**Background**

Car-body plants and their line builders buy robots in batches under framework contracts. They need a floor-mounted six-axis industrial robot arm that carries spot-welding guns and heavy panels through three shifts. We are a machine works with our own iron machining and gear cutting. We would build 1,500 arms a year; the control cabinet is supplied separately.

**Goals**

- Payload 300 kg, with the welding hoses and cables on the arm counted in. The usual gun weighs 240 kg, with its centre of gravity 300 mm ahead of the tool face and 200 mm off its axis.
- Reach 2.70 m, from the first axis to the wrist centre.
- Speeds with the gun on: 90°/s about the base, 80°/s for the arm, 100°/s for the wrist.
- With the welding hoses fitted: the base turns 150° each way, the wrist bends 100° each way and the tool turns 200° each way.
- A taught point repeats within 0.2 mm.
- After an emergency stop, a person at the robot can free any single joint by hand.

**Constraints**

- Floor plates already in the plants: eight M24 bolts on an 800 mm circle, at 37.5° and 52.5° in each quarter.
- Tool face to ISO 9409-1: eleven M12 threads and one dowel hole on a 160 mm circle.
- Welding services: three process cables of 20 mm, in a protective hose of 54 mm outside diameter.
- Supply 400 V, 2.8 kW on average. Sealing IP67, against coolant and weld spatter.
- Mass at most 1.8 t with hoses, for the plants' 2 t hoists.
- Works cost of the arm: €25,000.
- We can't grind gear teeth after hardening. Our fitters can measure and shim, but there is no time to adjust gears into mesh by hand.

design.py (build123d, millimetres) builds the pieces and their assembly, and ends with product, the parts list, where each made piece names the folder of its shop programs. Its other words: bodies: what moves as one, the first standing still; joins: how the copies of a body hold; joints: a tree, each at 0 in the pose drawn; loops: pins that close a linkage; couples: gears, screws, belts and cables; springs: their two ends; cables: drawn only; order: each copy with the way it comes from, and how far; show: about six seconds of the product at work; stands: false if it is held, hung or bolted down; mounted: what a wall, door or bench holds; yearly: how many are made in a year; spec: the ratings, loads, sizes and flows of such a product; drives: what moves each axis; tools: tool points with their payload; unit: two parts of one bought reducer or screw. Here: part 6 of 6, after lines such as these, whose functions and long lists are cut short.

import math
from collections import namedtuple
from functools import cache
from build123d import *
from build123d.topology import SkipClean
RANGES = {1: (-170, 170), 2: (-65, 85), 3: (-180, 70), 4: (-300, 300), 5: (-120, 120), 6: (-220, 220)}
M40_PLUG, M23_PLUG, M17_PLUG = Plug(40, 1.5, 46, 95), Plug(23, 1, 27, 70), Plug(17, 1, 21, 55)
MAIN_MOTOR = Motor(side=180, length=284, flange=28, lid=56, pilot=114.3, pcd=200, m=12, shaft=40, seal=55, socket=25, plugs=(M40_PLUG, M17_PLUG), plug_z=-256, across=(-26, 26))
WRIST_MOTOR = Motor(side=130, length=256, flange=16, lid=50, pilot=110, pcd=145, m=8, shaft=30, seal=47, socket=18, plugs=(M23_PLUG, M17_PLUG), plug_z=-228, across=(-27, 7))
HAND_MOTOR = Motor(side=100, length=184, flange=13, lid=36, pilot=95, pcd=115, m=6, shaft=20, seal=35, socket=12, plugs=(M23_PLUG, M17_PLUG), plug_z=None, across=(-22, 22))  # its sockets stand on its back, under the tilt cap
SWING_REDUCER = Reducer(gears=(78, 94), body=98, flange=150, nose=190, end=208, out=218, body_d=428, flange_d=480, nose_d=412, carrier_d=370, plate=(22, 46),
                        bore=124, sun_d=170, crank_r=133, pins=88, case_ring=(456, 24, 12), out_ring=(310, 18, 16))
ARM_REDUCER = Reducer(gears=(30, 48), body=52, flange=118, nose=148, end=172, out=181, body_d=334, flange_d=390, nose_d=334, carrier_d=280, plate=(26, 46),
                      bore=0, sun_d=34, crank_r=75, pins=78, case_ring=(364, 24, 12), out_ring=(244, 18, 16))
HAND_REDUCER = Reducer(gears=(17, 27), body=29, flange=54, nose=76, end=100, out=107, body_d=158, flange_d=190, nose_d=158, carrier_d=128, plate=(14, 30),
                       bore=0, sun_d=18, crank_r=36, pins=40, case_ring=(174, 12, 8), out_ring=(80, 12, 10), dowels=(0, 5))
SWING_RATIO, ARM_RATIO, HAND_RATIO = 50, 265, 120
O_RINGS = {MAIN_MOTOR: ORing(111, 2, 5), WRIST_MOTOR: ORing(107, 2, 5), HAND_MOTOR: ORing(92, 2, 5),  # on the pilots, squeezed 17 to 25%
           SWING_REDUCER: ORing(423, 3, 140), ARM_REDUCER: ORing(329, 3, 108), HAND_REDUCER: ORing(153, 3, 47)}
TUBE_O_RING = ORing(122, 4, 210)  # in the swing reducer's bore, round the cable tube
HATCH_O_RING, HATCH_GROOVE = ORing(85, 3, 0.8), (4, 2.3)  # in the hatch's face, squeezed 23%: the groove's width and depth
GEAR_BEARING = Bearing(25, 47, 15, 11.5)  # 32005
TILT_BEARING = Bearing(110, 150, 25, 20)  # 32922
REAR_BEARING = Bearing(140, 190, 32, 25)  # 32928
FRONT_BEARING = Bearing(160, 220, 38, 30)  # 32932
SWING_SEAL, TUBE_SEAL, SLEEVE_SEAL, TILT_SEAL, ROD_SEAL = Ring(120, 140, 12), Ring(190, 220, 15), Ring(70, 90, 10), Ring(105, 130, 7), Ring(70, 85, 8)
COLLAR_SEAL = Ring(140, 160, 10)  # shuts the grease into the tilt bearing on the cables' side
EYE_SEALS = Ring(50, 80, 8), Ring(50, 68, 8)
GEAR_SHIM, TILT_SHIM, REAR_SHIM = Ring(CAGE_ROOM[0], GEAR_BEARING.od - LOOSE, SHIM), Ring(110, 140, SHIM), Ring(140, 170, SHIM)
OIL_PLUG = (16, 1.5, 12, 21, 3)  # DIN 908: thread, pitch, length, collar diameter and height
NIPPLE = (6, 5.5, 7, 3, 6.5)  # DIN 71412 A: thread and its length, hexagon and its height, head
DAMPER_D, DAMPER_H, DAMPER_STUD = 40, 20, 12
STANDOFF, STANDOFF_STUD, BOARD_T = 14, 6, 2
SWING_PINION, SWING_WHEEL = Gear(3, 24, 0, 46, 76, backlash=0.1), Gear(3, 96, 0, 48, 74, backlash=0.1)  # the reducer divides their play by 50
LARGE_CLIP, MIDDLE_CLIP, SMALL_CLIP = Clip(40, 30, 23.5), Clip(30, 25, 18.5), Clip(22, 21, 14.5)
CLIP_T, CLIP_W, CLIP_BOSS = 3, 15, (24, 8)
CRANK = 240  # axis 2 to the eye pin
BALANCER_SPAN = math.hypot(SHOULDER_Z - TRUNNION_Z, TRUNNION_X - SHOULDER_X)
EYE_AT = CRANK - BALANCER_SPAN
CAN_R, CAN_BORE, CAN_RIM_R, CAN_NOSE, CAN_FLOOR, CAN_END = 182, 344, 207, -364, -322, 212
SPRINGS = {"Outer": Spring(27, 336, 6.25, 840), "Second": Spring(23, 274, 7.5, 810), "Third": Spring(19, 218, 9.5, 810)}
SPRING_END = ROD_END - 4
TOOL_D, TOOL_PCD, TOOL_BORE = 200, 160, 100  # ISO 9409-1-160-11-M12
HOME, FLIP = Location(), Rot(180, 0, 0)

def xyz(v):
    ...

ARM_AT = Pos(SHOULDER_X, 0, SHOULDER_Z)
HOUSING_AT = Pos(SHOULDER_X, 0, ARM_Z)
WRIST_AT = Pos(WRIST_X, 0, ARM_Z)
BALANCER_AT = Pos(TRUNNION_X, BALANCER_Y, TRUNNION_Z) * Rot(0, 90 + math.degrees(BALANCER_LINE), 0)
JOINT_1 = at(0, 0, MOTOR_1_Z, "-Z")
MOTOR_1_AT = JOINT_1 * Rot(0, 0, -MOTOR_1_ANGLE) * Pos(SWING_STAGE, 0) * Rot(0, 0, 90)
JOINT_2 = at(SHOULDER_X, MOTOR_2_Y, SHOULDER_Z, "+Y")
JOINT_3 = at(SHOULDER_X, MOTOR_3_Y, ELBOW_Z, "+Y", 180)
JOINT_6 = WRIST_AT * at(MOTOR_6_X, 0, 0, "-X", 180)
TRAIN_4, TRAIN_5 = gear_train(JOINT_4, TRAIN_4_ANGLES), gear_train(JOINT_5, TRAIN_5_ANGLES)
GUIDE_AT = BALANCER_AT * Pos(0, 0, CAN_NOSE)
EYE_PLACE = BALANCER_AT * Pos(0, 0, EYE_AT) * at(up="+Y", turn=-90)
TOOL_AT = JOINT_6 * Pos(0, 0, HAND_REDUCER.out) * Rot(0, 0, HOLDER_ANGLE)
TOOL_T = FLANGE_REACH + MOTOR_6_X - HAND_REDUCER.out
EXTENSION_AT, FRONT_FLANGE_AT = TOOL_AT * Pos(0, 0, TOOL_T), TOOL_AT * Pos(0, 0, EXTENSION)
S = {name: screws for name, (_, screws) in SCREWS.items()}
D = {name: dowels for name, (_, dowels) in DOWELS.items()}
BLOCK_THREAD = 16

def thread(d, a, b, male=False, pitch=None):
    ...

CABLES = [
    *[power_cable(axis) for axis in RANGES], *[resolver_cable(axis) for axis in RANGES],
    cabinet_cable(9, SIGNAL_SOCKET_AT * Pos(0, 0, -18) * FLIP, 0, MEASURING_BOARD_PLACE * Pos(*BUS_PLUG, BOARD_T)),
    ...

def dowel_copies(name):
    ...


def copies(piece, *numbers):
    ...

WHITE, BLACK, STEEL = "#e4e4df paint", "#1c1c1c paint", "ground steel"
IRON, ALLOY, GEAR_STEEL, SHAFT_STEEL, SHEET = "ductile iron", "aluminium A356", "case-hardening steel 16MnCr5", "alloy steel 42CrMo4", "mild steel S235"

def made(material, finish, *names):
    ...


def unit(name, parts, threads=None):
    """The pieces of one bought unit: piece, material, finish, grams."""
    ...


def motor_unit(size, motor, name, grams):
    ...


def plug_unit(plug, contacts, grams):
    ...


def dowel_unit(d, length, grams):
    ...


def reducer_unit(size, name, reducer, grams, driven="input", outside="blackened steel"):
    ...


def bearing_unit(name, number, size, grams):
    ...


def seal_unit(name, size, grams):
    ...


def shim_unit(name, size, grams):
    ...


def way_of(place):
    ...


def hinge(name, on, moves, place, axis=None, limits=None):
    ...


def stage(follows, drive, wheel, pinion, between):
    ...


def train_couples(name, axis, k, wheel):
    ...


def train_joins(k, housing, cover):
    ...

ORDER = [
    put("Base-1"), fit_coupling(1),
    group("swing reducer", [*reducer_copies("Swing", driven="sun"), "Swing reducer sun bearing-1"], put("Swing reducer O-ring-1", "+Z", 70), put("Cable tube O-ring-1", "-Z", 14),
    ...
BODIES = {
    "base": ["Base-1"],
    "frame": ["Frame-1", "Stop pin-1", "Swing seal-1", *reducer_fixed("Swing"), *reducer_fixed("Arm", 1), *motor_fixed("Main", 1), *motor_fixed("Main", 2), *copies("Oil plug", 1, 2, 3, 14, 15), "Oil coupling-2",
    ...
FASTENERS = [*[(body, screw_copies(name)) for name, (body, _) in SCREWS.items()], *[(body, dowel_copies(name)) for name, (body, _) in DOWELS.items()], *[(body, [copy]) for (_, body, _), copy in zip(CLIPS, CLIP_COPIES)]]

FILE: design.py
# Pinions and wheels are shrunk on: the shaft, chilled in nitrogen, slides into the warmed hub, so that no force goes through a motor's bearings
PRESSED = [
    ["Swing seal-1", "Frame-1"], ["Swing pinion-1", "Main motor rotor-1"], ["Arm reducer input-1", "Main motor rotor-2"], ["Arm reducer input-2", "Main motor rotor-3"], ["Hand reducer input-1", "Hand motor rotor-1"],
    *[[f"Trunnion bush-{k}", "Balancer housing-1"] for k in (1, 2)], *[[f"Rod bush-{k}", "Guide sleeve-1"] for k in (1, 2)], ["Rod seal-1", "Guide sleeve-1"], ["Eye bearing outer-1", "Rod eye-1"],
    ["Large eye seal-1", "Rod eye-1"], ["Small eye seal-1", "Rod eye-1"], ["Harness grip-1", "Base-1"], ["Well plug-1", "Base-1"], ["Bay grommet-1", "Frame-1"],
    *[[f"Tube mouth-{k}", "Cable tube-1"] for k in (1, 2)], ["Tube grommet-1", "Tube-1"], ["Hub grommet-1", "Tilt hub-2"], ["Collar seal-1", "Fork-1"],
    *[[copy, piece] for name, piece in zip(D, ("Arm housing-1", "Fork-1", "Frame-1", "Tube-1", "Tilt housing-1", "Hand reducer carrier-1", "Tool flange-1", "Flange extension-1")) for copy in dowel_copies(name)],
    *[pair for end in ("Front", "Rear") for pair in ([f"{end} bearing cup-1", "Arm housing-1"], [f"{end} bearing cone-1", "Tube-1"])],
    ["Tube seal-1", "Arm housing-1"], ["Sleeve seal-1", "Roll wheel-1"], ["Cable sleeve-1", "Case cover-1"],
    *[pair for k in (1, 2) for pair in ([f"Tilt seal-{k}", "Fork-1"], [f"Tilt bearing cup-{k}", "Fork-1"], [f"Tilt bearing cone-{k}", f"Tilt hub-{k}"])],
    *train_joins(1, "Arm housing-1", "Case cover-1"), *train_joins(2, "Fork-1", "Gear cover-1"),
]
ACROSS_ARM, ALONG_ARM = [0, -1, 0], [-1, 0, 0]
BALANCER_SWING = math.ceil(math.degrees(math.asin(CRANK / BALANCER_SPAN)))
STROKE = math.ceil(math.sqrt(BALANCER_SPAN ** 2 + CRANK ** 2 - 2 * BALANCER_SPAN * CRANK * math.cos(math.radians(RANGES[2][1]))) + EYE_AT)

product = {
    "name": "Six-axis industrial robot, 300 kg, 2.70 m",
    "yearly": 1500,
    "pieces": {
        **made(IRON, WHITE, "Base", "Frame", "Lower arm", "Cradle", "Balancer housing", "Arm housing", "Tube", "Fork", "Tilt housing"),
        **made(IRON, "cast iron", "Piston"),
        **made(SHAFT_STEEL, WHITE, "Rod eye"),
        **made(ALLOY, WHITE, "Case cover", "Gear cover", "Cable cover", "Tilt cap"),
        **made(GEAR_STEEL, STEEL, "Swing pinion", "Swing wheel", "Motor pinion", "First shaft", "First wheel", "Second shaft", "Second wheel", "Roll wheel", "Tilt wheel"),
        **made(SHAFT_STEEL, STEEL, "Tilt hub", "Eye pin", "Balancer rod"),
        **made(SHAFT_STEEL, WHITE, "Trunnion pin", "Stop pin"),
        **made(SHAFT_STEEL, "#6e6064 steel", "Tool flange"),
        **made("steel C45", "bright steel", "Cable tube", "Cable sleeve", "Eye spacer"),
        **made("steel C45", "blackened steel", "Flange extension"),
        **made("steel C45", WHITE, "Guide sleeve"),
        **made(SHAFT_STEEL, "blackened steel", *[f"{name} spring" for name in SPRINGS]),
        **made("rubber NBR", "black rubber", "Wrist gasket", "Bay gasket", "Battery gasket", "Button gasket"),
        **made("aluminium 6061-T6", WHITE, "Cable mouth"),
        **made(SHEET, WHITE, "Box side", "Connector plate", "Rear plate"),
        **made(SHEET, BLACK, "Dress arch", "Dress shelf"),
        **made("aluminium 5052-H32", WHITE, "Floor plate", "Box lid", "Blind plate", "Bay cover", "Battery lid", "Hatch", "Window cover", "Rear cap"),
        **made("aluminium 5052-H32", BLACK, "Button guard"),
        **made("aluminium 5052-H32", "aluminium", "Clamp holder", "Clamp saddle", "Clamp cap"),
        **made("FR4", "green", "Brake board", "Measuring board"),
        **motor_unit("Main", MAIN_MOTOR, "AC servo motor 400 V 5.5 kW, 40 N m standing, 100 N m peak, 4000 rpm at most, with oil-tight shaft seal, 24 V spring brake, thermistor and resolver", (5200, 700, 11500, 6000, 350, 2600, 300, 12)),
        **motor_unit("Wrist", WRIST_MOTOR, "AC servo motor 400 V 3.3 kW, 12 N m standing, 32 N m peak, 4500 rpm at most, with oil-tight shaft seal, 24 V spring brake, thermistor and resolver", (2300, 350, 5600, 3000, 160, 1100, 200, 10)),
        **motor_unit("Hand", HAND_MOTOR, "AC servo motor 400 V 2.2 kW, 8.5 N m standing, 20 N m peak, 4000 rpm at most, with oil-tight shaft seal, 24 V spring brake, thermistor and resolver", (1050, 160, 2500, 1200, 50, 500, 90, 6)),
        **reducer_unit("Swing", f"hollow cycloidal reducer, {SWING_RATIO} to 1, 4900 N m", SWING_REDUCER, (31000, 46000, 3200, 13000, 1900, 2900, 600), "sun", WHITE),
        **reducer_unit("Arm", f"cycloidal reducer, {ARM_RATIO} to 1, 8000 N m", ARM_REDUCER, (25500, 33000, 2800, 11000, 2150, 400), outside=WHITE),
        **reducer_unit("Hand", f"cycloidal reducer, {HAND_RATIO} to 1, 1000 N m", HAND_REDUCER, (4100, 4200, 350, 1200, 300, 70)),
        **bearing_unit("Gear", 32005, GEAR_BEARING, (40, 75)), **bearing_unit("Tilt", 32922, TILT_BEARING, (420, 830)),
        **bearing_unit("Rear", 32928, REAR_BEARING, (850, 1700)), **bearing_unit("Front", 32932, FRONT_BEARING, (1400, 2800)),
        **unit("spherical roller bearing 22208 W33, 40 x 80 x 23, with grease groove and holes", [("Eye bearing outer", "bearing steel 100Cr6", STEEL, 200), ("Eye bearing inner", "bearing steel 100Cr6", STEEL, 330)]),
        **seal_unit("Swing seal", SWING_SEAL, 70), **seal_unit("Tube seal", TUBE_SEAL, 200), **seal_unit("Sleeve seal", SLEEVE_SEAL, 40), **seal_unit("Tilt seal", TILT_SEAL, 55), **seal_unit("Rod seal", ROD_SEAL, 25),
        **seal_unit("Large eye seal", EYE_SEALS[0], 40), **seal_unit("Small eye seal", EYE_SEALS[1], 22), **seal_unit("Collar seal", COLLAR_SEAL, 70),
        **{f"{name} O-ring": {"bought": f"ORING {size.bore}x{size.cord}", "material": "rubber NBR"}
           for name, size in zip(("Main motor", "Wrist motor", "Hand motor", "Swing reducer", "Arm reducer", "Hand reducer", "Cable tube", "Hatch"), (*O_RINGS.values(), TUBE_O_RING, HATCH_O_RING))},
        **shim_unit("Gear shim", GEAR_SHIM, 3), **shim_unit("Tilt shim", TILT_SHIM, 46), **shim_unit("Rear shim", REAR_SHIM, 57),
        **unit("self-lubricating bronze bush 70 x 80 x 50, with graphite plugs", [("Rod bush", "phosphor bronze", "bronze", 520)]),
        **unit("flanged bronze bush 50 x 60 x 30 with grease grooves, ISO 4379", [("Trunnion bush", "phosphor bronze", "bronze", 260)]),
        **unit("parallel key DIN 6885 A 8 x 7 x 18", [("Key", "steel C45", "bright steel", 7)]),
        "Dowel": {"bought": "ISO2338 8x16"},
        **dowel_unit(10, 30, 16), **dowel_unit(12, 40, 33), **dowel_unit(12, 90, 77),
        **plug_unit(M40_PLUG, "600 V, 4 contacts of 70 A and 4 of 10 A", 300), **plug_unit(M23_PLUG, "600 V, 4 contacts of 30 A and 4 of 7 A", 110), **plug_unit(M17_PLUG, "60 V, 8 contacts of 3 A", 50),
        **unit("grease nipple M6, DIN 71412 A, straight", [("Grease nipple", "steel", "zinc steel", 3.1)], {"Grease nipple": [thread(NIPPLE[0], (0, 0, 0), (0, 0, -NIPPLE[1]), True)]}),
        **unit("self-closing oil drain coupling M16x1.5, with sealing ring and cap", [("Oil coupling", "steel", "zinc steel", 70)], {"Oil coupling": [thread(16, (0, 0, 0), (0, 0, -OIL_PLUG[2]), True, OIL_PLUG[1])]}),
        **unit("screw plug DIN908 M16x1.5, with sealing ring", [("Oil plug", "steel", "blackened steel", 25)], {"Oil plug": [thread(16, (0, 0, 0), (0, 0, -OIL_PLUG[2]), True, OIL_PLUG[1])]}),
        **unit("polyurethane stop buffer 40 x 20, stud M8", [("Damper", "rubber", "#2a2a2a rubber", 50)], {"Damper": [thread(8, (0, 0, 0), (0, 0, -DAMPER_STUD), True)]}),
        **unit("heavy-duty modular connector, size 32, 600 V, 10 contacts of 70 A, 9 of 40 A and 12 of 10 A, with sealed rear hood, IP67", [("Power socket", "aluminium", "grey paint", 1100)]),
        **unit("circular signal connector, 12 pins, 60 V 5 A, potted, IP67", [("Signal socket", "zinc", "nickel", 70)]),
        **unit("ring terminal M6 for 6 mm2", [("Earth tag", "copper", "brass", 2)]),
        **unit("toothed lock washer 6.4, DIN 6797 A", [("Toothed washer", "spring steel", "zinc steel", 0.4)]),
        **unit("water and air valve block", [("Valve block", "aluminium", "black plastic", 1500)]),
        **unit("process cable connection block", [("Connection block", "PA6-GF30", "black plastic", 1100)], {"Connection block": [thread(6, (x, y, 0), (x, y, BLOCK_THREAD)) for x, y in S["shelf block"].points]}),
        **unit("ball joint for protective hose, size 54", [("Hose ball", "PA6-GF30", "light grey plastic", 380)]),
        **unit("split clamp liner 60, for hose 54", [("Hose liner", "rubber EPDM", "black rubber", 18)]),
        **unit("worm-drive band clamp 50 to 70, 14 wide", [("Band clamp", "stainless steel", "bright steel", 35)]),
        # The grommets are sold as blanks, and are pierced for their cables at assembly
        **unit("split cable grommet 110, for 15 cables", [("Harness grip", "rubber EPDM", "black rubber", 190)]),
        **unit("split cable grommet 60 x 110, for 10 cables", [("Bay grommet", "rubber EPDM", "black rubber", 150)]),
        **unit("split cable grommet 130, for 4 cables", [("Tube grommet", "rubber EPDM", "black rubber", 310)]),
        **unit("split cable grommet 56, for 2 cables", [("Hub grommet", "rubber EPDM", "black rubber", 58)]),
        **unit("blind grommet 60", [("Well plug", "rubber EPDM", "black rubber", 24)]),
        **unit("push-in cable bushing for tube 110, with rounded mouth", [("Tube mouth", "PA6", "black plastic", 27)]),
        **{name: {"bought": f"cable clip {size.d}, band {CLIP_W} wide, rubber-lined steel", "material": "steel", "finish": "zinc steel", "grams": grams}
           for name, size, grams in (("Harness clip", LARGE_CLIP, 28), ("Middle harness clip", MIDDLE_CLIP, 22), ("Small harness clip", SMALL_CLIP, 17))},
        **unit("lithium battery pack 7.2 V 2.6 Ah, with protection and plug", [("Battery", "plastic", "blue plastic", 50)]),

        **unit("hexagon standoff M3 x 14, male and female", [("Standoff", "brass", "brass", 3)], {"Standoff": [thread(3, (0, 0, 0), (0, 0, STANDOFF_STUD), True), thread(3, (0, 0, -STANDOFF), (0, 0, 7 - STANDOFF))]}),
        **unit("push button for circuit boards, 12 x 12, 24 V 2 A, long plunger", [("Brake button", "plastic", "black plastic", 3)]),
        **{f"Screw M{s.m}x{s.length}": {"bought": f"ISO4762 M{s.m}x{s.length}", "finish": "zinc steel"} for s in S.values()},
    },
    "bodies": {body: [*pieces, *[copy for carrier, held in FASTENERS if carrier == body for copy in held]] for body, pieces in BODIES.items()},
    "joins": [*[[*pair, "press"] for pair in PRESSED], *[[button, "Brake board-1", "solder"] for button in copies("Brake button", *range(1, 7))], ["Band clamp-1", "Clamp holder-1", "clamp"]],
    "joints": [
        hinge("axis 1", "base", "frame", JOINT_1, [0, 0, 1], RANGES[1]),
        hinge("axis 2", "frame", "lower arm", ARM_AT, ACROSS_ARM, RANGES[2]),
        hinge("axis 3", "lower arm", "arm housing", JOINT_3, ACROSS_ARM, RANGES[3]),
        hinge("axis 4", "arm housing", "tube", HOUSING_AT, ALONG_ARM, RANGES[4]),
        hinge("axis 5", "tube", "tilt housing", WRIST_AT, ACROSS_ARM, RANGES[5]),
        hinge("axis 6", "tilt housing", "tool flange", TOOL_AT, ALONG_ARM, RANGES[6]),
        hinge("balancer", "frame", "balancer", BALANCER_AT, ACROSS_ARM, (-BALANCER_SWING, BALANCER_SWING)),
        {"name": "rod", "type": "slide", "on": "balancer", "moves": "rod", "at": xyz(GUIDE_AT), "axis": way_of(BALANCER_AT * FLIP), "range": [0, STROKE]},
        hinge("swing gear", "frame", "swing gear", JOINT_1, [0, 0, 1]),
        hinge("rotor 1", "frame", "rotor 1", MOTOR_1_AT, [0, 0, 1]),
        hinge("rotor 2", "frame", "rotor 2", JOINT_2, ACROSS_ARM),
        hinge("rotor 3", "arm housing", "rotor 3", JOINT_3, ACROSS_ARM),
        *[hinge(name, "arm housing", name, place, ALONG_ARM) for name, place in zip(("roll second", "roll first", "rotor 4"), TRAIN_4[1:])],
        *[hinge(name, "tube", name, place, ACROSS_ARM) for name, place in zip(("tilt second", "tilt first", "rotor 5"), TRAIN_5[1:])],
        hinge("rotor 6", "tilt housing", "rotor 6", JOINT_6, ALONG_ARM),
    ],
    "loops": [{"between": ["rod", "lower arm"], "at": xyz(EYE_PLACE), "axis": ACROSS_ARM}],
    # The springs stand in the balancer's body, but shorten with the rod's stroke
    "springs": [{"copy": copy, "from": ["balancer", xyz(BALANCER_AT * Pos(0, 0, CAN_FLOOR))], "to": ["rod", xyz(BALANCER_AT * Pos(0, 0, SPRING_END))]} for copy in (f"{name} spring-1" for name in SPRINGS)],
    "couples": [
        {"follows": "swing gear", "drive": "axis 1", "ratio": -SWING_RATIO, "between": ["Swing reducer sun-1", "Swing reducer crank-1"], "unit": True},
        stage("rotor 1", "swing gear", SWING_WHEEL, SWING_PINION, ["Swing pinion-1", "Swing wheel-1"]),
        {"follows": "rotor 2", "drive": "axis 2", "ratio": ARM_RATIO, "between": ["Arm reducer input-1", "Arm reducer crank-1"], "unit": True},
        {"follows": "rotor 3", "drive": "axis 3", "ratio": -ARM_RATIO, "between": ["Arm reducer input-2", "Arm reducer crank-4"], "unit": True},
        *train_couples("roll", 4, 1, "Roll wheel-1"), *train_couples("tilt", 5, 2, "Tilt wheel-1"),
        {"follows": "rotor 6", "drive": "axis 6", "ratio": HAND_RATIO, "between": ["Hand reducer input-1", "Hand reducer crank-1"], "unit": True},
    ],
    # Motors 2 and 3 give 40 N m x 265 x 0.8 = 8.5 kN m through their reducers, which are rated 8. At full speed with that load they work above their steady power for a second or so, and their thermistors guard them.
    "drives": [{"joint": f"axis {axis}", "by": [f"{size} motor stator-{k}", f"{size} motor rotor-{k}"], "rated": rated, "peak": peak, "speed": speed, "brake": True} for axis, size, k, rated, peak, speed in (
        (1, "Main", 1, 4900, 12250, 100), (2, "Main", 2, 8000, 20000, 88), (3, "Main", 3, 8000, 20000, 90), (4, "Wrist", 1, 1825, 4500, 140), (5, "Wrist", 2, 1825, 4500, 110), (6, "Hand", 1, 865, 2000, 180))],
    "tools": [{"on": "Tool flange-2", "at": xyz(FRONT_FLANGE_AT * Pos(0, 0, TOOL_T)), "payload_kg": 300}],
    # Supply: the cabinet's six drives feed the motors through the power socket at 400 V: 70 A contacts and 6 mm2 to motors 1 to 3, 24 A steady and 60 A peak; 40 A contacts and 1.5 mm2 to motors 4 to 6, 8 A and 22 A.
    # The 24 V 8 A brake rail and the release line go from the power socket to the brake board. The release line frees all six brakes, and each button frees one from the rail; the brakes close without both.
    # The board's six outputs come back to the socket's sealed hood, where they are spliced to the brake pairs of the power cables. A second pair in each carries the motor's thermistor; all six lie in series to the cabinet.
    # The 24 V 0.6 A measuring rail and the serial bus go from the signal socket to the measuring board, which excites the six resolvers and samples them together. Without the rail, the 7.2 V battery keeps their turn counters for 14 months.
    # The stop buttons are on the cabinet and its pendant: they drop the release line, and open the drives' contactors once the brakes have closed. The brake rail stays live for the buttons, from a 24 V 7 Ah standby battery if the cabinet is dead. The cabinet fuses each rail. There is no fan.
    # Earth: 6 mm2 wires join the socket's earth contact and the connector plate to two studs on the base, each power cable earths its motor and so its link, and the outer tag on the connector plate takes the floor's strap.
    "cables": CABLES,
    "order": ORDER,
    "show": [
        {"move": {"axis 1": 60, "axis 2": 35, "axis 3": 10, "axis 5": 45}, "seconds": 1.2},
        {"move": {"axis 2": 55, "axis 3": 5, "axis 5": 30, "axis 6": 90}, "seconds": 0.7},
        {"move": {"axis 2": 5, "axis 3": -15, "axis 5": 95}, "seconds": 0.8},
        {"move": {"axis 1": -70, "axis 2": -25, "axis 3": -35, "axis 4": 100, "axis 5": -50, "axis 6": -150}, "seconds": 1.6},
        {"move": {"axis 2": 30, "axis 3": -30, "axis 4": 20}, "seconds": 0.8},
        {"move": {f"axis {axis}": 0 for axis in RANGES}, "seconds": 1.2},
    ],
    "stands": False,
    "mounted": ["Base-1"],
    # IP67 holds for the gear cases, the motors, the board bay and every plug. The connector box is only a cover, which drains through its seams: all joints in it lie in the sealed backs of the two sockets.
    "spec": {"grams": 1525000 + 25000, "volts": 400, "watts": 2800, "ip": 67, "mates": [["Tool flange-2", f"PCD {TOOL_PCD}"]]},
}
